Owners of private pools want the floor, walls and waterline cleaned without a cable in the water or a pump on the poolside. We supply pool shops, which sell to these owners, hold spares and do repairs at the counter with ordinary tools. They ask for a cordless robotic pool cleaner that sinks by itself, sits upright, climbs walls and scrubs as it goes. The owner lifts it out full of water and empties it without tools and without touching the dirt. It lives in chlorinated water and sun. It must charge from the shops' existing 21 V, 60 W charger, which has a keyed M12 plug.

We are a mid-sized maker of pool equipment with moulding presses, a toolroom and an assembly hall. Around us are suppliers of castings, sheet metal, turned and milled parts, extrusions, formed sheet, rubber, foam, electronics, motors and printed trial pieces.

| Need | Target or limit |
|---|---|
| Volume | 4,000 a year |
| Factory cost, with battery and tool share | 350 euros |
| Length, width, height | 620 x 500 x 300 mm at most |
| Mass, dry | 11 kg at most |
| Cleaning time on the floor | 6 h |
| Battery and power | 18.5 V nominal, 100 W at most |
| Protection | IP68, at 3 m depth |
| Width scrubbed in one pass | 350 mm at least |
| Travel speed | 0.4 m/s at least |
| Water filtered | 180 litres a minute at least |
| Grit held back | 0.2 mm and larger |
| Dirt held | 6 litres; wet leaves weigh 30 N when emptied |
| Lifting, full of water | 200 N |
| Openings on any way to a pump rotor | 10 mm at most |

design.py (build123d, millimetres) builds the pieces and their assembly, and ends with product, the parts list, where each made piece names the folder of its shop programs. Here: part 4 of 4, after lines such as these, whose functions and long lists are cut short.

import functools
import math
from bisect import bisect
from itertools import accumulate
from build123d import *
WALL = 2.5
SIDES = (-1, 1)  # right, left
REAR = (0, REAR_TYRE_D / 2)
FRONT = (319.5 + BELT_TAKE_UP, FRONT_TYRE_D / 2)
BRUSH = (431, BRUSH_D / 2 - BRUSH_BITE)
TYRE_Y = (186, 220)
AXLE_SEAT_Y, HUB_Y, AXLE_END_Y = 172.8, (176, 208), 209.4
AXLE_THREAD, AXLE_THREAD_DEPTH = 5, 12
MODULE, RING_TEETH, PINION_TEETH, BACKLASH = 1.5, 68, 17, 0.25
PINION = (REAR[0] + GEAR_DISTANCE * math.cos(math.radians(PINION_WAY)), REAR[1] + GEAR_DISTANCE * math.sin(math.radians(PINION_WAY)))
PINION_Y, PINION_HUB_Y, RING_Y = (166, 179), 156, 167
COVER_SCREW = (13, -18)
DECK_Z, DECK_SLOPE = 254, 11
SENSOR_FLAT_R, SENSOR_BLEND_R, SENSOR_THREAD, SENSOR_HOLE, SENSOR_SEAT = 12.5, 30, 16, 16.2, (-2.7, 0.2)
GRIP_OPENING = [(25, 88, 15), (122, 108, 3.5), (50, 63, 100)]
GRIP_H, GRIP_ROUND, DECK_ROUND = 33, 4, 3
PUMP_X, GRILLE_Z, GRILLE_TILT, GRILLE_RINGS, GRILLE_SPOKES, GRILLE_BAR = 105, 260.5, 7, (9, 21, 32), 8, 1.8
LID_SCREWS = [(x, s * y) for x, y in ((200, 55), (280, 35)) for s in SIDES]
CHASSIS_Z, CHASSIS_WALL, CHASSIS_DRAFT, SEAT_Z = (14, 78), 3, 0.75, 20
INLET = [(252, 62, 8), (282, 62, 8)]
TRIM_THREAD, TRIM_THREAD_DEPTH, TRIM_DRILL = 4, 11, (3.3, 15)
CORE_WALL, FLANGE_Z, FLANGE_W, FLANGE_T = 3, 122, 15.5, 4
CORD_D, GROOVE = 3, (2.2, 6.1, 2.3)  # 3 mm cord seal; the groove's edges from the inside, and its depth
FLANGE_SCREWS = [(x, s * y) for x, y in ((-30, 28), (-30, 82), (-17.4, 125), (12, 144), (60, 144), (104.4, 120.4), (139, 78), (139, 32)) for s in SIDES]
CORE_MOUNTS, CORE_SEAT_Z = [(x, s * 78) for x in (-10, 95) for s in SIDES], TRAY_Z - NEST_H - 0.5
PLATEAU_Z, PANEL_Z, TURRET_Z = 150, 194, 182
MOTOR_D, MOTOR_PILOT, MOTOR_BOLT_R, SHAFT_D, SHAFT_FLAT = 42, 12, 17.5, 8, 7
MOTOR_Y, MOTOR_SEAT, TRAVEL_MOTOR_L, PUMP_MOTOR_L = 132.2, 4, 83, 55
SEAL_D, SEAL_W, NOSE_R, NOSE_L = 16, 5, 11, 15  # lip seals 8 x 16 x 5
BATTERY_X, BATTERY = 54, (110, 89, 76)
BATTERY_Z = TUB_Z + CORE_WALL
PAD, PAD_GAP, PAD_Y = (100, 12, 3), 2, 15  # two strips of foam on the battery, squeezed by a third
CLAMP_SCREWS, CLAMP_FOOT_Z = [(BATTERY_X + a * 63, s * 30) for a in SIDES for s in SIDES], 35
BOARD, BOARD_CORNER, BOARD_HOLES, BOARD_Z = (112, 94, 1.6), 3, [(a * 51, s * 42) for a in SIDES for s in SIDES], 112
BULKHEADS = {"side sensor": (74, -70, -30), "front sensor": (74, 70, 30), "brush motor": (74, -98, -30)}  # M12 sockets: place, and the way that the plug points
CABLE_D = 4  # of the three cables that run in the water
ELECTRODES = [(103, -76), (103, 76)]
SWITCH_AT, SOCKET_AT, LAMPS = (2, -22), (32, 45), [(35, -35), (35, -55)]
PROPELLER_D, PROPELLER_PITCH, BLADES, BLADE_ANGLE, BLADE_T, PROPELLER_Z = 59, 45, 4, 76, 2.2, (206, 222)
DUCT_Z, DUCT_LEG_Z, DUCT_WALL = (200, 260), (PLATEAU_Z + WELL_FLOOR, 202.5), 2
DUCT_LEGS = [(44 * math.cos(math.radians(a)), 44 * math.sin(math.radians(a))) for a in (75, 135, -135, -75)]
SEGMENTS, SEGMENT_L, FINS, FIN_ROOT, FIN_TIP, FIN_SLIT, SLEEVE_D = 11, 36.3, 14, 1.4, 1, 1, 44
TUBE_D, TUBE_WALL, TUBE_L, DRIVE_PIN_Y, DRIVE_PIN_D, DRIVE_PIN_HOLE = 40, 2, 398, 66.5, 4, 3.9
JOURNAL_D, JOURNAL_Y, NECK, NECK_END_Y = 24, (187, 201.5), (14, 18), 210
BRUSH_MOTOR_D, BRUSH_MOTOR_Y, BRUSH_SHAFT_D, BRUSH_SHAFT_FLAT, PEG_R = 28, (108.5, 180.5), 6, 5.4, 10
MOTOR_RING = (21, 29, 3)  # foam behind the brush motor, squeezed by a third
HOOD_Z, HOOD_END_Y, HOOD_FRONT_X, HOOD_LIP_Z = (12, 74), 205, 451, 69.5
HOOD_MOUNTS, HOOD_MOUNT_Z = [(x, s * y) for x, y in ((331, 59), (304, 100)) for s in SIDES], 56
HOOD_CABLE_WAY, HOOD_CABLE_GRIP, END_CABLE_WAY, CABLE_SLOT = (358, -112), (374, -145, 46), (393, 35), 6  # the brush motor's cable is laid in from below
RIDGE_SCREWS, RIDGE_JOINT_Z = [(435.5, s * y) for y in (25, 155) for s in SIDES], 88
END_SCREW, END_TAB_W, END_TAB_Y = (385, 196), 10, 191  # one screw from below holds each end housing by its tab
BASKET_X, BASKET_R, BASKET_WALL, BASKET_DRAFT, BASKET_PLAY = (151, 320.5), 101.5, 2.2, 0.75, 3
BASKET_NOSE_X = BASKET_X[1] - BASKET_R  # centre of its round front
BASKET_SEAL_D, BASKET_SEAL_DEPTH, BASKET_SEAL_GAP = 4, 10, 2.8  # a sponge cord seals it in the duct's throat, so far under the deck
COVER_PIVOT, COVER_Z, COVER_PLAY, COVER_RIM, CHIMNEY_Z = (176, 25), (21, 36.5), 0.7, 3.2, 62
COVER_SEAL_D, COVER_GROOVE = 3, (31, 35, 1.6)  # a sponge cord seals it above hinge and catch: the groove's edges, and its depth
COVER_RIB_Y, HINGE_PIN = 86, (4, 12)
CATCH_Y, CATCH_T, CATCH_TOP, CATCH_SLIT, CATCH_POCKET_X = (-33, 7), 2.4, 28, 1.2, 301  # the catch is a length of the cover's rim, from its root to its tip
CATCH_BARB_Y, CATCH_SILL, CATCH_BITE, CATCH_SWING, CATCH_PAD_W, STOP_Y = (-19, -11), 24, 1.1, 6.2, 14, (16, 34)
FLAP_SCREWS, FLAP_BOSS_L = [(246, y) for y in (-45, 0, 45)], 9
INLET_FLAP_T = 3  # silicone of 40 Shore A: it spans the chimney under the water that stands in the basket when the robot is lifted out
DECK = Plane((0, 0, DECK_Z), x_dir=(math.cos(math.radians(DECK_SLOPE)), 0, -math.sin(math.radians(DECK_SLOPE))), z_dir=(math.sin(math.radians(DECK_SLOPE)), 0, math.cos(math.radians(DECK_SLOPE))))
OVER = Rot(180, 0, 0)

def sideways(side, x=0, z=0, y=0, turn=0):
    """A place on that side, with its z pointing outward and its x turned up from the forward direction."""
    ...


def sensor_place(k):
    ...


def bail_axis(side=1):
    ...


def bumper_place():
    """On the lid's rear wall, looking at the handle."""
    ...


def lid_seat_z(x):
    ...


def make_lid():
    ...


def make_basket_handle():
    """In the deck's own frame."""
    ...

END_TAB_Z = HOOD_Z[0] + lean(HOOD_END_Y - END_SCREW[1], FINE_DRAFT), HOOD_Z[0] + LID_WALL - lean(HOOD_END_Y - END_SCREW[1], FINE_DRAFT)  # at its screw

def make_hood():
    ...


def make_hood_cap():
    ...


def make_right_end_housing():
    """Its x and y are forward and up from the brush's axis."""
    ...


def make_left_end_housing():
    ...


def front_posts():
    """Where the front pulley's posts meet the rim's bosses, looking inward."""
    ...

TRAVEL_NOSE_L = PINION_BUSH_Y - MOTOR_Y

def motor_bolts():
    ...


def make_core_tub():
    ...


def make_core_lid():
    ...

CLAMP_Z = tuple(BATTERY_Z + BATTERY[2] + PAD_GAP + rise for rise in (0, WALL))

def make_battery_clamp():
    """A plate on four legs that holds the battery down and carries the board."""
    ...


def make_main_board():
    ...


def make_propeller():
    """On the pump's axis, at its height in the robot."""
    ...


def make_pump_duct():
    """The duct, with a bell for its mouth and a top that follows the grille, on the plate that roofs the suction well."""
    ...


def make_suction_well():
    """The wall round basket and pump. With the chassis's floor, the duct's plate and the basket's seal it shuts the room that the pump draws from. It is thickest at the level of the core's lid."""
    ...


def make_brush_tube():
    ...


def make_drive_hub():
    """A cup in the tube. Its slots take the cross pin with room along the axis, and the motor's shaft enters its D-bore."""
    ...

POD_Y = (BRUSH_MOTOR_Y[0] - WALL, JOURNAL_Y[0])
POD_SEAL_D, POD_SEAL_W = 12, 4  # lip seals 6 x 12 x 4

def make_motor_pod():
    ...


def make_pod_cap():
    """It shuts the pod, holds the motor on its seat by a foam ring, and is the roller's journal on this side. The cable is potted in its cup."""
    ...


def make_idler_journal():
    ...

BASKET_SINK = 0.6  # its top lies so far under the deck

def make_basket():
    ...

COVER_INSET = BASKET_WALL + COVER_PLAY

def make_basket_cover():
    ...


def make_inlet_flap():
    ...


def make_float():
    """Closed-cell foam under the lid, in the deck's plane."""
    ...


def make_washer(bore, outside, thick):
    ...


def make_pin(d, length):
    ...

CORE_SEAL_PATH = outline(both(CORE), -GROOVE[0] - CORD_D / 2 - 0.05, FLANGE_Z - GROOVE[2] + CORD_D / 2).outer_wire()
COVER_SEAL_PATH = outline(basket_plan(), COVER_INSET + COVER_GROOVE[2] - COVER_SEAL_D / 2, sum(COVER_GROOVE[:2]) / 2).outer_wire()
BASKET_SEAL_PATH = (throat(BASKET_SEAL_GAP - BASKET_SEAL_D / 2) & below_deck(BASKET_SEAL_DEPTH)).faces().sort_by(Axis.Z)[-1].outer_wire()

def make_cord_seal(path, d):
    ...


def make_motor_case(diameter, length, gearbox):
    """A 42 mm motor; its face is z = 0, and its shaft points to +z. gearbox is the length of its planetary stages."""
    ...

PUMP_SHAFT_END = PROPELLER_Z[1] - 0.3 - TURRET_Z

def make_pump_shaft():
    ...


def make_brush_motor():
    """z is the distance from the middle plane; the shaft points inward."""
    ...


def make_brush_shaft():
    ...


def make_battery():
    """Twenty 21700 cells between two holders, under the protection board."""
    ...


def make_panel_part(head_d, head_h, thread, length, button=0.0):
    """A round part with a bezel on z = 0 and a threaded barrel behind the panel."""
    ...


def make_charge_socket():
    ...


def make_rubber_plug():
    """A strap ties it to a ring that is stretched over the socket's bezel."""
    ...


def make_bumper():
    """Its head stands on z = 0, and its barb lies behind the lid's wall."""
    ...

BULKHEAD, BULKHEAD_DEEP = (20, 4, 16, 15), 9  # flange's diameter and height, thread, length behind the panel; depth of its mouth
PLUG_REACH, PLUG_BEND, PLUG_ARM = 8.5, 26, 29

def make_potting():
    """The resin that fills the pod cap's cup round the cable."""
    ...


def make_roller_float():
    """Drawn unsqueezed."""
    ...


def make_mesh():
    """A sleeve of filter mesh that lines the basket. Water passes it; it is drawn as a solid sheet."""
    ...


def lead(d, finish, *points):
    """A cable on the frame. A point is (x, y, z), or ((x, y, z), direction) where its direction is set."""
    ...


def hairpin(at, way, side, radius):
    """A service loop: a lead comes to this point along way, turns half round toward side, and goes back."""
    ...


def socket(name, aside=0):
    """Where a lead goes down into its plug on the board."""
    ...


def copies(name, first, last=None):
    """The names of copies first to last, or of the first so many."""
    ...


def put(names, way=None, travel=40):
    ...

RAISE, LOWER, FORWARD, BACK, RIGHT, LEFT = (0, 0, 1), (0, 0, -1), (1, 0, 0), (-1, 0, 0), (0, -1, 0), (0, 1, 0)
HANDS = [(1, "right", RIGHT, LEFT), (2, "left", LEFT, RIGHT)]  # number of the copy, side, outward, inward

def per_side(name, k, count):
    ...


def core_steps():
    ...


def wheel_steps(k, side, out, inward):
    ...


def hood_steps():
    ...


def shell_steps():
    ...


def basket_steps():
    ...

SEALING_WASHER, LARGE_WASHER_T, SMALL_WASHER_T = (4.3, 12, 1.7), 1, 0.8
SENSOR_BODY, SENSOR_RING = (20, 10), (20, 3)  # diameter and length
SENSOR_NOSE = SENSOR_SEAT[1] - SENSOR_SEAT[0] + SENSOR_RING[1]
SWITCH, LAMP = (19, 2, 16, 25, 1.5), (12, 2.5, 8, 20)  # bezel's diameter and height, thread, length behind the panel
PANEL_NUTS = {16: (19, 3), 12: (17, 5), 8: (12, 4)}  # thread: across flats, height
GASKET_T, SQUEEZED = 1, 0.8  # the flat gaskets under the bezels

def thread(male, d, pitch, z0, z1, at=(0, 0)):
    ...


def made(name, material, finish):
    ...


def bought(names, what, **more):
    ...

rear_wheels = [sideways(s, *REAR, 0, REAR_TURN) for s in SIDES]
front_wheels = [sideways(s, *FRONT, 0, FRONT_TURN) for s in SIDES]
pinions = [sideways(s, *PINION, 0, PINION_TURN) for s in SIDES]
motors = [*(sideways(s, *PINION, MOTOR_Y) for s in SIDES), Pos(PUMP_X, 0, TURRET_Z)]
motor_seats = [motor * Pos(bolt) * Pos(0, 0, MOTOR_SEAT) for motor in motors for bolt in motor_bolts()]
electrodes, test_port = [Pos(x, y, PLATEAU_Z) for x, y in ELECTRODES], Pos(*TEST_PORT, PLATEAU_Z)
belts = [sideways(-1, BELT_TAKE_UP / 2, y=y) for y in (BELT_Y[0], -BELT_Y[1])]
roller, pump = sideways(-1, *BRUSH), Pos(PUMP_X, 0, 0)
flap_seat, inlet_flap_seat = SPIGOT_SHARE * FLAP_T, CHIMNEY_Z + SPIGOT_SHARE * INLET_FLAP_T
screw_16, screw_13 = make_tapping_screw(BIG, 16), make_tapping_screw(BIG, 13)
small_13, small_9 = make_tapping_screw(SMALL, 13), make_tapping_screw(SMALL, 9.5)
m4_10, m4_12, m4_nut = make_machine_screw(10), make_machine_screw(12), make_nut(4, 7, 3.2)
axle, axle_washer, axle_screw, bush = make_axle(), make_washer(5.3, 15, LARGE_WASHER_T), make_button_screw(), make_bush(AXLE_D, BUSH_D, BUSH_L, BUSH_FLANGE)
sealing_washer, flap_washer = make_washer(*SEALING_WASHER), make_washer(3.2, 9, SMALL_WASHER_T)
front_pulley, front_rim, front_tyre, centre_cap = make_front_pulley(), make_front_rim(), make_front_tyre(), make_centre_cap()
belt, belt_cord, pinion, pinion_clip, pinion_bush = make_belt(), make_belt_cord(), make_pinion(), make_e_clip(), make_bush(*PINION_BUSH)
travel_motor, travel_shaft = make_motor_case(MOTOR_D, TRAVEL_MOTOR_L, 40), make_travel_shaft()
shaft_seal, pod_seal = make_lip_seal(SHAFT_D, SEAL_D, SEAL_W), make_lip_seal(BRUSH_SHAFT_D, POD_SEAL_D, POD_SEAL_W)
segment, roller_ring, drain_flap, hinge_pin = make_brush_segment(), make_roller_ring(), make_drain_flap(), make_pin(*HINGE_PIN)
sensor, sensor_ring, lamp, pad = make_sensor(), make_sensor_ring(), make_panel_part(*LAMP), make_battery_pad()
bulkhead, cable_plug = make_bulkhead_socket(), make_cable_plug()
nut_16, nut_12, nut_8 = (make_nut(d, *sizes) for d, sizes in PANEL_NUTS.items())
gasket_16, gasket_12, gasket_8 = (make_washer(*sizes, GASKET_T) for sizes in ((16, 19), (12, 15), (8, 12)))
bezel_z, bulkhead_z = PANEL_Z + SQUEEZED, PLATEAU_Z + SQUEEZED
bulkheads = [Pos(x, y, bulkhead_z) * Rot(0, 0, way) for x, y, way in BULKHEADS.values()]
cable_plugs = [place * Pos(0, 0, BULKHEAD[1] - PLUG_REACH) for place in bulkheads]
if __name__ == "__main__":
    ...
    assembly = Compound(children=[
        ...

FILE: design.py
        *[place * Pos(*COVER_SCREW, TYRE_Y[1] - 3.7) * small_9 for place in rear_wheels],  # Hub cover screw
        *[place * front_pulley for place in front_wheels],  # Front pulley
        *[place * end * bush for place in front_wheels for end in (Pos(0, 0, HUB_Y[0]) * OVER, Pos(0, 0, HUB_Y[1]))],  # Front bush
        *[place * front_rim for place in front_wheels],  # Front rim
        *[place * post * Pos(0, 0, 2) * small_9 for place in front_wheels for post in front_posts()],  # Front rim screw
        *[sideways(-1, *FRONT, -s * (sum(TYRE_Y) - 1.2) / 2) * front_tyre for s in SIDES],  # Front tyre
        *[place * centre_cap for place in front_wheels],  # Centre cap
        *[place * belt for place in belts],  # Belt
        *[place * belt_cord for place in belts],  # Belt cord
        *[place * pinion for place in pinions],  # Pinion
        *[place * Pos(0, 0, PINION_Y[1]) * pinion_clip for place in pinions],  # Pinion clip

        Pos() * make_core_tub(),  # Core tub-1
        *[Pos(x, y, CORE_SEAT_Z - WALL) * OVER * screw_16 for x, y in CORE_MOUNTS],  # Core screw
        *[place * travel_motor for place in motors[:2]],  # Travel motor
        *[place * Pos(0, 0, MOTOR_Y) * travel_shaft for place in pinions],  # Travel motor shaft
        *[place * Pos(0, 0, MOTOR_SEAT + k * SEAL_W) * shaft_seal for place in motors[:2] for k in range(2)],  # Travel seal
        *[place * Pos(0, 0, TRAVEL_NOSE_L) * pinion_bush for place in motors[:2]],  # Pinion bush
        *[place * sealing_washer for place in [*motor_seats, *electrodes, test_port]],  # Sealing washer
        test_port * Pos(0, 0, SEALING_WASHER[2]) * screw_13,  # Test port screw-1
        *[place * Pos(0, 0, SEALING_WASHER[2]) * m4_12 for place in motor_seats],  # Motor screw
        Pos(BATTERY_X, 0, BATTERY_Z) * make_battery(),  # Battery-1
        Pos() * make_battery_clamp(),  # Battery clamp-1
        *[Pos(BATTERY_X, s * PAD_Y, CLAMP_Z[0]) * pad for s in SIDES],  # Battery pad
        *[Pos(x, y, CLAMP_FOOT_Z + 2) * small_9 for x, y in CLAMP_SCREWS],  # Clamp screw
        Pos(BATTERY_X, 0, BOARD_Z) * make_main_board(),  # Main board-1
        *[Pos(BATTERY_X + x, y, BOARD_Z + BOARD[2]) * small_9 for x, y in BOARD_HOLES],  # Board screw
        Pos() * make_cord_seal(CORE_SEAL_PATH, CORD_D),  # Core seal-1
        Pos() * make_core_lid(),  # Core lid-1
        *[Pos(x, y, FLANGE_Z + FLANGE_T) * screw_16 for x, y in FLANGE_SCREWS],  # Flange screw
        Pos(*SWITCH_AT, PANEL_Z) * gasket_16,  # Switch gasket-1
        Pos(*SWITCH_AT, bezel_z) * make_panel_part(*SWITCH),  # Power switch-1
        Pos(*SWITCH_AT, PANEL_Z - CORE_WALL) * OVER * nut_16,  # Switch nut-1
        Pos(*SOCKET_AT, PANEL_Z) * gasket_12,  # Socket gasket-1
        Pos(*SOCKET_AT, bezel_z) * make_charge_socket(),  # Charge socket-1
        Pos(*SOCKET_AT, PANEL_Z - CORE_WALL) * OVER * nut_12,  # Socket nut-1
        Pos(*SOCKET_AT, bezel_z + 4) * make_rubber_plug(),  # Rubber plug-1
        *[Pos(x, y, PANEL_Z) * gasket_8 for x, y in LAMPS],  # Lamp gasket
        *[Pos(x, y, bezel_z) * lamp for x, y in LAMPS],  # Lamp
        *[Pos(x, y, PANEL_Z - CORE_WALL) * OVER * nut_8 for x, y in LAMPS],  # Lamp nut
        *[place * Pos(0, 0, -SQUEEZED) * gasket_16 for place in bulkheads],  # Bulkhead gasket
        *[place * bulkhead for place in bulkheads[:2]],  # Sensor socket
        bulkheads[2] * bulkhead,  # Brush socket-1
        *[place * Pos(0, 0, -SQUEEZED - CORE_WALL) * OVER * nut_16 for place in bulkheads],  # Bulkhead nut
        *[place * cable_plug for place in cable_plugs[:2]],  # Sensor plug
        cable_plugs[2] * cable_plug,  # Brush plug-1
        *[place * Pos(0, 0, SEALING_WASHER[2]) * m4_10 for place in electrodes],  # Electrode
        *[place * Pos(0, 0, -CORE_WALL) * OVER * m4_nut for place in electrodes],  # Electrode nut
        motors[2] * make_motor_case(MOTOR_D, PUMP_MOTOR_L, 0),  # Pump motor-1
        motors[2] * make_pump_shaft(),  # Pump motor shaft-1
        *[motors[2] * Pos(0, 0, MOTOR_SEAT + k * SEAL_W) * shaft_seal for k in range(2)],  # Pump seal
        pump * make_propeller(),  # Propeller-1
        pump * Pos(0, 0, PROPELLER_Z[1]) * make_washer(4.3, 12, LARGE_WASHER_T),  # Propeller washer-1
        pump * Pos(0, 0, PROPELLER_Z[1] + LARGE_WASHER_T) * m4_10,  # Propeller screw-1
        Pos() * make_suction_well(),  # Suction well-1
        Pos() * make_pump_duct(),  # Pump duct-1
        *[pump * Pos(x, y, DUCT_LEG_Z[0] + 2) * small_13 for x, y in DUCT_LEGS],  # Duct screw

        Pos() * make_hood(),  # Hood-1
        *[Pos(x, y, HOOD_MOUNT_Z - WALL) * OVER * screw_16 for x, y in HOOD_MOUNTS],  # Hood screw
        Pos() * make_hood_cap(),  # Hood cap-1
        *[Pos(x, y, RIDGE_JOINT_Z - 2) * OVER * small_9 for x, y in RIDGE_SCREWS],  # Hood cap screw
        sideways(-1, *BRUSH) * make_right_end_housing(),  # Right end housing-1
        sideways(1, *BRUSH) * make_left_end_housing(),  # Left end housing-1
        *[Pos(END_SCREW[0], s * END_SCREW[1], END_TAB_Z[0]) * OVER * small_13 for s in SIDES],  # End housing screw
        roller * make_brush_tube(),  # Brush tube-1
        *[roller * Pos(0, 0, (k - SEGMENTS // 2) * SEGMENT_L) * segment for k in range(SEGMENTS)],  # Brush segment
        roller * Pos(0, TUBE_D / 2, DRIVE_PIN_Y) * Rot(90, 0, 0) * make_pin(DRIVE_PIN_D, TUBE_D),  # Drive pin-1
        roller * make_drive_hub(),  # Drive hub-1
        roller * make_roller_float(),  # Roller float-1
        *[sideways(s, *BRUSH) * roller_ring for s in SIDES],  # Roller ring
        roller * make_motor_pod(),  # Motor pod-1
        roller * make_pod_cap(),  # Pod cap-1
        roller * make_potting(),  # Potting-1
        roller * make_brush_motor(),  # Brush motor-1
        roller * Pos(0, 0, BRUSH_MOTOR_Y[1]) * make_washer(*MOTOR_RING),  # Motor ring-1
        roller * make_brush_shaft(),  # Brush motor shaft-1
        *[roller * Pos(0, 0, POD_Y[0] - k * POD_SEAL_W) * OVER * pod_seal for k in range(2)],  # Pod seal
        sideways(1, *BRUSH) * make_idler_journal(),  # Idler journal-1

        Pos() * make_basket(),  # Basket-1
        Pos() * make_cord_seal(BASKET_SEAL_PATH, BASKET_SEAL_D),  # Basket seal-1
        Pos() * make_mesh(),  # Filter mesh-1
        DECK.offset(-BASKET_SINK).location * make_float(),  # Float-1
        Pos() * make_lid(),  # Lid-1
        bumper_place() * make_bumper(),  # Handle bumper-1
        *[Pos(x, y, lid_seat_z(x) - 4.2) * OVER * small_13 for x, y in LID_SCREWS],  # Lid screw
        DECK.location * make_basket_handle(),  # Basket handle-1
        Pos() * make_basket_cover(),  # Basket cover-1
        Pos() * make_cord_seal(COVER_SEAL_PATH, COVER_SEAL_D),  # Cover seal-1
        *[sideways(s, *COVER_PIVOT, BASKET_R - HINGE_PIN[1]) * hinge_pin for s in SIDES],  # Hinge pin
        Pos(0, 0, CHIMNEY_Z) * make_inlet_flap(),  # Inlet flap-1
        *[Pos(x, y, inlet_flap_seat) * flap_washer for x, y in FLAP_SCREWS],  # Inlet flap washer
        *[Pos(x, y, inlet_flap_seat + SMALL_WASHER_T) * small_9 for x, y in FLAP_SCREWS],  # Inlet flap screw
    ])

    LIGHT, DARK, BLACK, STEEL = "#d4d5d6 plastic", "#454547 plastic", "#1b1b1c plastic", {"material": "stainless steel 316", "finish": "stainless steel"}
    TRAVEL_MOTOR = "brushless planetary gear motor 42 mm, 18 V 20 W, 19:1, 225 rpm, Hall sensors"
    PUMP_MOTOR = "brushless motor 42 mm, 18 V 55 W, 3000 rpm, Hall sensors"
    BRUSH_MOTOR = "brushless planetary gear motor 28 mm, 18 V 12 W, 19:1, 200 rpm, Hall sensors"
    motor_threads = [thread(False, 4, 0.7, 0, -8, tuple(bolt)) for bolt in motor_bolts()]
    nut_thread = lambda d, pitch: [thread(False, d, pitch, 0, PANEL_NUTS[d][1])]
    across_robot = list(LEFT)
    side_sensor, front_sensor = (tuple((sensor_place(k) * Pos(0, 0, SENSOR_SEAT[0] - SENSOR_BODY[1] / 2)).position - Vector(0, 0, SENSOR_BODY[0] / 2)) for k in (1, 0))  # the leads leave the bodies downward
    catch_root_x = BASKET_NOSE_X + math.sqrt((BASKET_R - COVER_INSET - CATCH_T / 2) ** 2 - CATCH_Y[0] ** 2)
    motor_top = PINION[1] + MOTOR_D / 2
    from_plug = {name: (tuple((place * Pos(PLUG_ARM, 0, PLUG_BEND)).position), tuple(Plane(place).x_dir)) for name, place in zip(BULKHEADS, cable_plugs)}
    socket_threads = [thread(True, BULKHEAD[2], 1.5, 0, -BULKHEAD[3]), thread(False, 12, 1, BULKHEAD[1], BULKHEAD[1] - BULKHEAD_DEEP)]
    plug_threads = [thread(True, 12, 1, 0, PLUG_REACH)]

    product = {
        "name": "Cordless robotic pool cleaner",
        "yearly": 4000,
        "pieces": {
            **made("Chassis", "PP-GF30", BLACK), **made("Front shell", "ASA", LIGHT), **made("Rear shell", "ASA", DARK),
            **made("Right side handle", "PP-GF30", BLACK), **made("Left side handle", "PP-GF30", BLACK), **made("Right guard", "ASA", DARK), **made("Left guard", "ASA", DARK),
            **made("Inlet brush", "TPE", "black rubber"), **made("Drain flap", "silicone", "grey rubber"),
            "Axle": {"folder": "axle", **STEEL, "threads": [thread(False, AXLE_THREAD, 0.8, AXLE_END_Y - AXLE_SEAT_Y, AXLE_END_Y - AXLE_SEAT_Y - AXLE_THREAD_DEPTH)]},
            "Trim weight": {"folder": "trim_weight", **STEEL, "threads": [thread(False, TRIM_THREAD, 0.7, 0, TRIM_THREAD_DEPTH)]},
            **made("Rear pulley", "acetal (POM)", DARK), **made("Rear rim", "ASA", DARK), **made("Rear tyre", "foam", "#3c3c3e rubber"), **made("Hub cover", "ASA", LIGHT),
            **made("Front pulley", "acetal (POM)", LIGHT), **made("Front rim", "ASA", LIGHT), **made("Front tyre", "TPE", "#3c3c3e rubber"), **made("Centre cap", "ASA", "#8c8d8f plastic"),
            **made("Belt", "TPU", "#454547 rubber"), **made("Pinion", "acetal (POM)", "white plastic"),
            **made("Core tub", "PC-ABS", BLACK), **made("Core lid", "PC-ABS", LIGHT), **made("Battery clamp", "PC-ABS", BLACK), **made("Main board", "FR4", "green plastic"),
            **made("Propeller", "PP-GF30", BLACK), **made("Pump duct", "ABS", BLACK), **made("Suction well", "PP", BLACK),
            **made("Hood", "ASA", DARK), **made("Hood cap", "ASA", DARK), **made("Right end housing", "ASA", DARK), **made("Left end housing", "ASA", DARK),
            **made("Brush tube", "PVC", "grey plastic"), **made("Brush segment", "TPE", "#303032 rubber"), **made("Drive hub", "PP-GF30", BLACK), **made("Roller ring", "acetal (POM)", BLACK),
            **made("Motor pod", "PC-ABS", BLACK), **made("Pod cap", "PC-ABS", BLACK), **made("Idler journal", "PC-ABS", BLACK),
            **made("Basket", "PP", DARK), **made("Basket cover", "PP", DARK), **made("Lid", "ASA", DARK), **made("Basket handle", "ASA", DARK),
            **made("Inlet flap", "silicone", "grey rubber"), **made("Float", "foam", "white plastic"),

            **bought(["Shell screw", "Core screw", "Hood screw", "Flange screw", "Handle screw"], "TAPPING 4.2x16", **STEEL),
            **bought(["Guard screw", "Rear rim screw", "Test port screw"], "TAPPING 4.2x13", **STEEL),
            **bought(["End housing screw", "Lid screw", "Duct screw"], "TAPPING 2.9x13", **STEEL),
            **bought(["Front rim screw", "Hood cap screw", "Inlet brush screw", "Drain flap screw", "Hub cover screw", "Clamp screw", "Board screw", "Inlet flap screw"], "TAPPING 2.9x9.5", **STEEL),
            **bought(["Electrode"], "ISO7045 M4x10", **STEEL),
            **bought(["Propeller screw"], "ISO7045 M4x10 with locking patch", **STEEL),
            **bought(["Motor screw", "Trim weight screw"], "ISO7045 M4x12 with locking patch", **STEEL),
            **bought(["Electrode nut"], "ISO4032 M4", **STEEL),
            **bought(["Axle screw"], "ISO7380 M5x10 with locking patch", **STEEL),
            **bought(["Axle washer"], "large or penny washer ISO7093 M5, 15 x 1", grams=1.2, **STEEL),
            **bought(["Propeller washer"], "large or penny washer ISO7093 M4, 12 x 1", grams=0.8, **STEEL),
            **bought(["Drain flap washer", "Inlet flap washer", "Inlet brush washer"], "large or penny washer ISO7093 M3, 9 x 0.8", grams=0.35, **STEEL),
            **bought(["Sealing washer"], "sealing washer M4, 12 across, stainless with a vulcanised EPDM face of 1 mm", grams=0.7, **STEEL),  # its rubber is drawn pressed by 0.3
            **bought(["Pinion clip"], "DIN6799 6", **STEEL),
            **bought(["Drive pin"], "ISO2338 4x40", **STEEL),
            **bought(["Hinge pin"], "grooved pin 4 x 12, ISO 8740", grams=1.2, **STEEL),
            **bought(["Rear bush", "Front bush"], "flanged plain bush 10 x 12 x 10, flange 18, plastic", material="acetal (POM)", finish="white plastic", grams=0.7),
            **bought(["Pinion bush"], "flanged plain bush 15 x 17 x 9, flange 23, plastic", material="UHMW-PE", finish="white plastic", grams=0.6),  # unlike the acetal journal that runs in it
            **bought(["Belt cord"], "aramid cord 0.5 mm, 18 turns", material="fabric", finish=BLACK, grams=4),
            **bought(["Travel seal", "Pump seal"], "rotary shaft lip seal 8 x 16 x 5, FKM, stainless spring", material="rubber FKM", finish="black rubber", grams=1.6),
            **bought(["Pod seal"], "rotary shaft lip seal 6 x 12 x 4, FKM, stainless spring", material="rubber FKM", finish="black rubber", grams=0.8),
            **bought(["Core seal"], "O-ring 236 x 3, EPDM", material="rubber EPDM", finish="black rubber", grams=6.1),  # 751 round, stretched to 757 in its groove
            **bought(["Basket seal"], "ring of 4 mm closed-cell EPDM sponge cord, 645 mm round", material="foam", finish="black rubber", grams=4),
            **bought(["Cover seal"], "ring of 3 mm closed-cell EPDM sponge cord, 620 mm round", material="foam", finish="black rubber", grams=2.2),
            **bought(["Motor ring"], "foam ring 21 x 29 x 3, closed-cell EPDM", material="foam", finish="black rubber", grams=0.15),
            **bought(["Switch gasket", "Bulkhead gasket"], "flat gasket 16 x 19 x 1, EPDM", material="rubber EPDM", finish="black rubber", grams=0.1),
            **bought(["Socket gasket"], "flat gasket 12 x 15 x 1, EPDM", material="rubber EPDM", finish="black rubber", grams=0.08),
            **bought(["Lamp gasket"], "flat gasket 8 x 12 x 1, EPDM", material="rubber EPDM", finish="black rubber", grams=0.08),
            **bought(["Rubber plug"], "sealing plug with two lips for an 8 mm bore, with strap and ring, silicone", material="silicone", finish="black rubber", grams=1.4),
            **bought(["Handle bumper"], "push-in rubber bumper 6 x 1.5 for a 3 mm hole, EPDM", material="rubber EPDM", finish="black rubber", grams=0.1),
            **bought(["Battery pad"], "self-adhesive foam strip 100 x 12 x 3, closed-cell EPDM", material="foam", finish="black rubber", grams=0.5),
            **bought(["Roller float"], "closed-cell foam rod 38 x 242, EVA", material="foam", finish="white plastic", grams=16),
            **bought(["Potting"], "potting resin, two-part polyurethane", material="resin", finish=BLACK, grams=3),
            **bought(["Filter mesh"], "filter mesh 150 micron, polypropylene, as a welded sleeve", material="PP", finish="white plastic", grams=12),
            **bought(["Travel motor"], TRAVEL_MOTOR, material="steel", finish="zinc steel", grams=480, threads=motor_threads),
            **bought(["Travel motor shaft"], TRAVEL_MOTOR, grams=27, **STEEL),
            **bought(["Pump motor"], PUMP_MOTOR, material="steel", finish="zinc steel", grams=340, threads=motor_threads),
            **bought(["Pump motor shaft"], PUMP_MOTOR, grams=22, threads=[thread(False, 4, 0.7, PUMP_SHAFT_END, PUMP_SHAFT_END - 11)], **STEEL),
            **bought(["Brush motor"], BRUSH_MOTOR, material="steel", finish="zinc steel", grams=210),
            **bought(["Brush motor shaft"], BRUSH_MOTOR, grams=9, **STEEL),
            **bought(["Battery"], "lithium-ion battery pack 18.5 V 18 Ah, 5S4P 21700, with protection board and thermistor", material="steel", finish="blue plastic", grams=1600),
            **bought(["Sensor"], "underwater ultrasonic distance sensor, rear mount, nose M16, side lead, 5 V, UART, IP68", material="PC", finish=BLACK, grams=10, threads=[thread(True, SENSOR_THREAD, 1, 0, round(SENSOR_NOSE, 1))]),
            **bought(["Sensor ring"], "knurled bezel ring M16 x 1, 20 x 3", material="PC", finish=BLACK, grams=0.4, threads=[thread(False, SENSOR_THREAD, 1, 0, SENSOR_RING[1])]),
            **bought(["Power switch"], "latching push switch 16 mm, 24 V 20 A, IP68 to 5 m, operating force 12 N", grams=16, threads=[thread(True, 16, 1, 0, -SWITCH[3])], **STEEL),  # stiff, so that the water does not press it
            **bought(["Charge socket"], "keyed charge socket M12, 2 poles, 24 V 5 A, IP68", material="PA6", finish=BLACK, grams=7, threads=[thread(True, 12, 1.5, 0, -18)]),
            **bought(["Lamp"], "LED signal lamp 8 mm, red and green, 3 V 20 mA, IP68", material="PC", finish="green plastic", grams=3, threads=[thread(True, 8, 0.75, 0, -LAMP[3])]),
            **bought(["Sensor socket"], "circular connector M12 A, 4 pins, panel, front mount, 4 A, IP68", grams=20, threads=socket_threads, **STEEL),
            **bought(["Brush socket"], "circular connector M12 A, 8 pins, panel, front mount, 30 V, 2 A, IP68", grams=20, threads=socket_threads, **STEEL),
            **bought(["Sensor plug"], "circular cable plug M12 A, 4 pins, angled, moulded on its lead, 4 A, IP68", material="PA6", finish=BLACK, grams=22, threads=plug_threads),
            **bought(["Brush plug"], "circular cable plug M12 A, 8 pins, angled, moulded on its lead, 30 V, 2 A, IP68", material="PA6", finish=BLACK, grams=22, threads=plug_threads),
            **bought(["Bulkhead nut"], "panel nut M16 x 1.5", grams=2.6, threads=nut_thread(16, 1.5), **STEEL),
            **bought(["Switch nut"], "panel nut M16 x 1", grams=2.6, threads=nut_thread(16, 1), **STEEL),
            **bought(["Socket nut"], "lock nut M12 x 1.5, nylon", material="PA6", finish=BLACK, grams=0.8, threads=nut_thread(12, 1.5)),
            **bought(["Lamp nut"], "panel nut M8 x 0.75", grams=2.2, threads=nut_thread(8, 0.75), **STEEL),
        },
        "bodies": {
            "frame": ["Chassis-1"],
            **{f"{side} rear wheel": [f"{name}-{k}" for name in ("Rear pulley", "Rear rim", "Rear tyre", "Hub cover", "Hub cover screw")] + per_side("Rear bush", k, 2) + per_side("Rear rim screw", k, 3) for k, side, *_ in HANDS},
            **{f"{side} front wheel": [f"{name}-{k}" for name in ("Front pulley", "Front rim", "Front tyre", "Centre cap")] + per_side("Front bush", k, 2) + per_side("Front rim screw", k, 3) for k, side, *_ in HANDS},
            **{f"{side} pinion": [f"{name}-{k}" for name in ("Pinion", "Pinion clip", "Travel motor shaft")] for k, side, *_ in HANDS},
            "brush": ["Brush tube-1", "Drive pin-1", "Drive hub-1", "Roller float-1", "Brush motor shaft-1", *copies("Roller ring", 2), *copies("Brush segment", SEGMENTS)],
            "propeller": ["Propeller-1", "Propeller washer-1", "Propeller screw-1", "Pump motor shaft-1"],
            "basket": ["Basket-1", "Basket seal-1", "Filter mesh-1", "Float-1", "Lid-1", "Handle bumper-1", *copies("Lid screw", 4)],
            "basket handle": ["Basket handle-1"],
            "basket cover": ["Basket cover-1", "Cover seal-1", "Inlet flap-1", *copies("Hinge pin", 2), *copies("Inlet flap washer", 3), *copies("Inlet flap screw", 3)],
        },
        "joins": [
            *[[name, "Chassis-1", "press"] for name in copies("Axle", 4)],
            *[[name, f"{end} pulley-{k}", "press"] for end in ("Rear", "Front") for k, *_ in HANDS for name in per_side(f"{end} bush", k, 2)],
            *[[f"{end} tyre-{k}", f"{end} rim-{k}", "press"] for end in ("Rear", "Front") for k, *_ in HANDS],  # tyres and brush segments are stretched on
            *[[f"Centre cap-{k}", f"Front rim-{k}", "snap"] for k, *_ in HANDS],
            *[[f"Pinion clip-{k}", f"Travel motor shaft-{k}", "snap"] for k, *_ in HANDS],
            *[[name, "Core tub-1", "press"] for name in copies("Travel seal", 4) + copies("Pinion bush", 2)],
            *[[name, "Core lid-1", "press"] for name in copies("Pump seal", 2)],
            *[[name, "Motor pod-1", "press"] for name in copies("Pod seal", 2)],
            *[[name, "Brush tube-1", "press"] for name in [*copies("Brush segment", SEGMENTS), "Drive pin-1", "Roller float-1"]],
            *[[name, "Brush tube-1", "snap"] for name in copies("Roller ring", 2)],
            *[[name, "Basket cover-1", "press"] for name in copies("Hinge pin", 2)],
            *[[f"Belt-{k}", f"Belt cord-{k}", "overmould"] for k, *_ in HANDS],
            ["Rubber plug-1", "Charge socket-1", "press"],
            *[[name, "Battery clamp-1", "glue"] for name in copies("Battery pad", 2)],
            ["Handle bumper-1", "Lid-1", "snap"],
            ["Potting-1", "Pod cap-1", "glue"],
            ["Pod cap-1", "Motor pod-1", "weld"],  # ultrasonic; the ridge that melts is not drawn
            ["Filter mesh-1", "Basket-1", "weld"],
        ],
        "joints": [
            *[{"name": f"{side} {name}", "type": "hinge", "on": "frame", "moves": f"{side} {name}", "at": [x, out[1] * y, z], "axis": across_robot}
              for _, side, out, _ in HANDS for name, (x, z), y in (("rear wheel", REAR, sum(HUB_Y) / 2), ("front wheel", FRONT, sum(HUB_Y) / 2), ("pinion", PINION, MOTOR_Y))],
            {"name": "brush", "type": "hinge", "on": "frame", "moves": "brush", "at": [BRUSH[0], 0, BRUSH[1]], "axis": across_robot},
            {"name": "propeller", "type": "hinge", "on": "frame", "moves": "propeller", "at": [PUMP_X, 0, TURRET_Z], "axis": list(RAISE)},
            {"name": "basket lift", "type": "slide", "on": "frame", "moves": "basket", "at": [sum(BASKET_X) / 2, 0, SEAT_Z], "axis": list(RAISE), "range": [0, 400], "comes_out": True, "holds_by": "hand", "after": {"basket handle": 90}},
            {"name": "basket handle", "type": "hinge", "on": "basket", "moves": "basket handle", "at": list(bail_axis().position), "axis": across_robot, "range": [0, 100], "holds_by": ["Handle bumper-1", "Basket handle-1"]},
            {"name": "basket cover", "type": "hinge", "on": "basket", "moves": "basket cover", "at": [COVER_PIVOT[0], 0, COVER_PIVOT[1]], "axis": across_robot, "range": [0, 155],
             "after": {"basket handle": 90, "basket lift": 400, "catch": CATCH_SWING}, "holds_by": ["Basket cover-1", "Basket-1"]},
        ],

        "limbs": [{"name": "catch", "of": "Basket cover-1", "box": [[CATCH_POCKET_X + 2, CATCH_Y[0] + 0.2, SEAT_Z], [BASKET_X[1] + 1, CATCH_Y[1] + CATCH_SLIT / 2, CATCH_TOP + CATCH_SLIT / 2]],
                   "at": [catch_root_x, CATCH_Y[0], (COVER_Z[0] + CATCH_TOP) / 2], "axis": list(RAISE), "range": [0, CATCH_SWING]},
                  {"name": "inlet flap", "of": "Inlet flap-1", "box": [[INLET[0][0], -INLET[0][1] - 3, -1], [INLET[1][0] + 3, INLET[0][1] + 3, INLET_FLAP_T + 1]], "at": [INLET[0][0], 0, CHIMNEY_Z + INLET_FLAP_T], "axis": list(RIGHT), "range": [0, 70]}],
        "bends": [["Handle bumper-1", "Basket handle-1"], ["Basket seal-1", "Pump duct-1"], ["Cover seal-1", "Basket-1"]],
        "couples": [
            *[{"follows": f"{side} pinion", "drive": f"{side} rear wheel", "ratio": RING_TEETH / PINION_TEETH, "between": [f"Pinion-{k}", f"Rear pulley-{k}"]} for k, side, *_ in HANDS],
            *[{"follows": f"{side} front wheel", "drive": f"{side} rear wheel", "between": [f"Front pulley-{k}", f"Rear pulley-{k}"], "belt": f"Belt-{k}"} for k, side, *_ in HANDS],
        ],
        "rolls": {"along": list(FORWARD), "wheels": [[f"{side} {end.lower()} wheel", f"{end} tyre-{k}"] for k, side, *_ in HANDS for end in ("Rear", "Front")]},
        "drives": [
            *[{"joint": f"{side} rear wheel", "by": [f"Travel motor-{k}", f"Travel motor shaft-{k}"], "rated": 2.4, "peak": 6, "speed": 336} for k, side, *_ in HANDS],
            {"joint": "brush", "by": ["Brush motor-1", "Brush motor shaft-1"], "rated": 0.45, "peak": 1, "speed": 1200},
            {"joint": "propeller", "by": ["Pump motor-1", "Pump motor shaft-1"], "rated": 0.16, "peak": 0.28, "speed": 18000},
        ],
        # Rails:  battery 18.5 V (21 V full) -> 15 A fuse -> 20 A power switch -> 2 milliohm shunt -> motor rail; the switch is the stop and cuts all drives.
        #         5 V, 1 A from the step-down converter: Hall sensors and ultrasonic sensors.  3.3 V, 0.5 A from the regulator: controller, inertial sensor, current monitor, lamps, electrodes.
        #         The charger's 21 V, 2.9 A reaches the battery through the charge socket, an ideal diode and the fuse.
        # Motors: each has its own three-phase driver (8 A peak) and an 8-core lead for phases and Hall sensors. They have no brakes.
        #         At rated torque travel takes 1.4 A each, brush 0.85 A, pump 3.2 A. The drivers limit them to 2.8, 1.5 and 5 A, 12.1 A in all, which fuse, switch, plugs and copper bear.
        #         The controller reads current and voltage from the shunt's monitor, and slows the drives when they pass 98 W (5.3 A at 18.5 V, 4.7 A at 21 V); the board takes 2 W.
        # Run:    on the floor the pump turns at 2400 rpm (30 W), travel takes 2 x 6 W, the brush 8 W and the board 2 W: 52 W, or 6 h on 95% of 333 Wh. At 100 W, as on a wall, it is 3.2 h.
        # Inputs: two ultrasonic sensors on serial ports (4 cores each; dividers bring their 5 V signals down to 3 V), two water electrodes (1 core each). Outputs: two lamps (3 cores each).
        # Each lead ends in a keyed plug on the board; these plugs and the electrodes' ring terminals are not drawn
        "cables": [
            lead(4.4, "red rubber", ((BATTERY_X - BATTERY[0] / 2, 0, 84), (-1, 0, 0.5)), ((-13, 0, 103), RAISE), ((-13, 0, 116), RAISE), ((-4, 12.5, 130), (18, 25, 0)), socket("battery")),
            *[lead(4, "black rubber", ((PINION[0], out[1] * 70, motor_top), RAISE), (31.5, out[1] * 56, motor_top + 12), socket(f"{side} motor")) for _, side, out, _ in HANDS],
            # each lead from the core's lid has a loop, so that it is plugged in with the lid held 100 above the tub
            lead(4.4, "red rubber", ((*SWITCH_AT, bezel_z - SWITCH[3]), LOWER), ((0, -6, 154), LEFT), *hairpin((-6, 62, 154), LEFT, FORWARD, 15), ((12, 22, 147), (-0.3, -1, -0.3)), socket("switch")),
            lead(3.6, "red rubber", ((*SOCKET_AT, bezel_z - 18), LOWER), *hairpin((36, 72, 164), LEFT, LOWER, 12), ((42, 10, 145), RIGHT), ((42, -30, 142), RIGHT), ((26, -46, 138), BACK), socket("charger")),
            *[lead(1.2, f"{colour} rubber", ((x, y + pin, bezel_z - LAMP[3]), LOWER), *hairpin((loop_x + pin, -98, 164), RIGHT, LOWER, 6), ((loop_x + pin, -32, 149), LEFT), socket(name, pin))
              for (x, y), name, loop_x in zip(LAMPS, ("battery lamp", "status lamp"), (26, 36)) for colour, pin in (("red", -2), ("black", 0), ("green", 2))],
            *[lead(1.6, "blue rubber", ((*at, PLATEAU_Z - 9), LOWER), *hairpin((103, out[1] * 36, 131), inward, FORWARD, 8), *hairpin((119, out[1] * 74, 126), out, BACK, 12), socket(f"{side} electrode")) for at, (_, side, out, inward) in zip(ELECTRODES, HANDS)],
            lead(4.5, "black rubber", ((PUMP_X - MOTOR_D / 2, 0, TURRET_Z - PUMP_MOTOR_L + 8), BACK), *hairpin((68, -18, 131), RIGHT, BACK, 14), ((42, 14, 136), (0.2, 1, 0)), socket("pump motor")),
            *[lead(2.5, "black rubber", ((*BULKHEADS[name][:2], bulkhead_z - BULKHEAD[3]), LOWER), *hairpin((68, out[1] * 104, 123), out, FORWARD, 9), ((83, out[1] * 60, 127), inward), socket(name))
              for name, (_, _, out, inward) in zip(("side sensor", "front sensor"), HANDS)],
            lead(2.5, "black rubber", ((*BULKHEADS["brush motor"][:2], bulkhead_z - BULKHEAD[3]), LOWER), *hairpin((28, -104, 127), BACK, LEFT, 10), ((52, -62, 129), LEFT), socket("brush motor")),
            lead(CABLE_D, "black rubber", from_plug["side sensor"], (116, -99, 170), (134, -121, 161), ((160, -128.5, 144), (3, 0, -1)), (215, -129, 128), (255, -121, 122), (290, -104, 124), ((*side_sensor[:2], 144), RAISE), (side_sensor, RAISE)),
            lead(CABLE_D, "black rubber", from_plug["front sensor"], (116, 99, 170), (134, 121, 161), ((160, 128.5, 144), (3, 0, -1)), (215, 129, 128), (274, 113, 124), (322, 66, 124), (344, 22, 124), ((*front_sensor[:2], 144), RAISE), (front_sensor, RAISE)),
            lead(CABLE_D, "black rubber", from_plug["brush motor"], (117, -122, 164), (136, -128, 145), ((160, -128.5, 128), (3, 0, -1.5)), (215, -132, 102), (290, -110, 88), ((344, -108, 88), FORWARD), ((*HOOD_CABLE_WAY, HOOD_Z[1]), LOWER),
                 (362, -122, 54), (HOOD_CABLE_GRIP, RIGHT), ((END_CABLE_WAY[0], -HOOD_END_Y + 3, END_CABLE_WAY[1]), RIGHT), ((404.5, -213.5, 34), FORWARD), ((BRUSH[0] - 12, -213.5, BRUSH[1]), FORWARD), ((BRUSH[0], -JOURNAL_Y[1], BRUSH[1]), LEFT), ((BRUSH[0], -BRUSH_MOTOR_Y[1], BRUSH[1]), LEFT)),
        ],
        "order": [
            put("Chassis-1"),
            *[step for k, side, out, inward in HANDS for step in (put(per_side("Axle", k, 2), out), put(f"{side.capitalize()} side handle-1", out, 60), put(per_side("Handle screw", k, 4), inward, 20))],
            put("Trim weight-1", RAISE, 120), put("Trim weight screw-1", LOWER),
            put(["Inlet brush-1", *copies("Drain flap", 2)], LOWER), put(copies("Inlet brush washer", 5) + copies("Drain flap washer", 2), LOWER), put(copies("Inlet brush screw", 5) + copies("Drain flap screw", 2), LOWER),
            *core_steps(), put("@core", RAISE, 120), put(copies("Core screw", 4), LOWER),
            *hood_steps(),
            put("Suction well-1", RAISE, 200), put("Propeller-1", RAISE, 50), put("Propeller washer-1", RAISE), put("Propeller screw-1", RAISE), put("Pump duct-1", RAISE, 100), put(copies("Duct screw", len(DUCT_LEGS)), RAISE, 130),
            *shell_steps(),
            *[step for hand in HANDS for step in wheel_steps(*hand)],
            *basket_steps(),
        ],
        "show": [
            {"move": {"roll": 350, "brush": 1080, "propeller": 2160}, "seconds": 2.5, "steady": True},
            {"move": {"roll": 0, "brush": 1800, "propeller": 3600}, "seconds": 1.5},
            {"move": {"basket handle": 90}, "seconds": 0.8},
            {"move": {"basket lift": 240}, "seconds": 1.4},
        ],
        "carries": [{"on": ["Basket cover-1"], "newtons": 30}],
        # Flooded, it displaces 9.6 litres and weighs 4.4 N, or 3.3 N with the air that stays in wheels and corners; the pump's jet presses it down further.
        # The two floats and the trim weight put that weight on the middle plane between the axles, and the centre of buoyancy 12 mm over the centre of mass.
        "spec": {"size": [550, 440, 262], "grams": 9800, "volts": 18.5, "watts": 100, "ip": 68, "run_hours": 6,
                 "loads": [{"on": "Rear shell-1", "newtons": 200, "way": list(RAISE), "at": [GRIP_OPENING[0][0] / 2, 0, DECK_Z - GRIP_H / 2]}],  # lifted by its handle, full of water
                 "flows": [{"of": "water", "bar": 0.03, "in": [(INLET[0][0] + INLET[1][0]) / 2, 0, CHASSIS_Z[0] + 2], "out": [PUMP_X, 15, DUCT_Z[1] - 10], "open": {"inlet flap": 70}}]},
    }
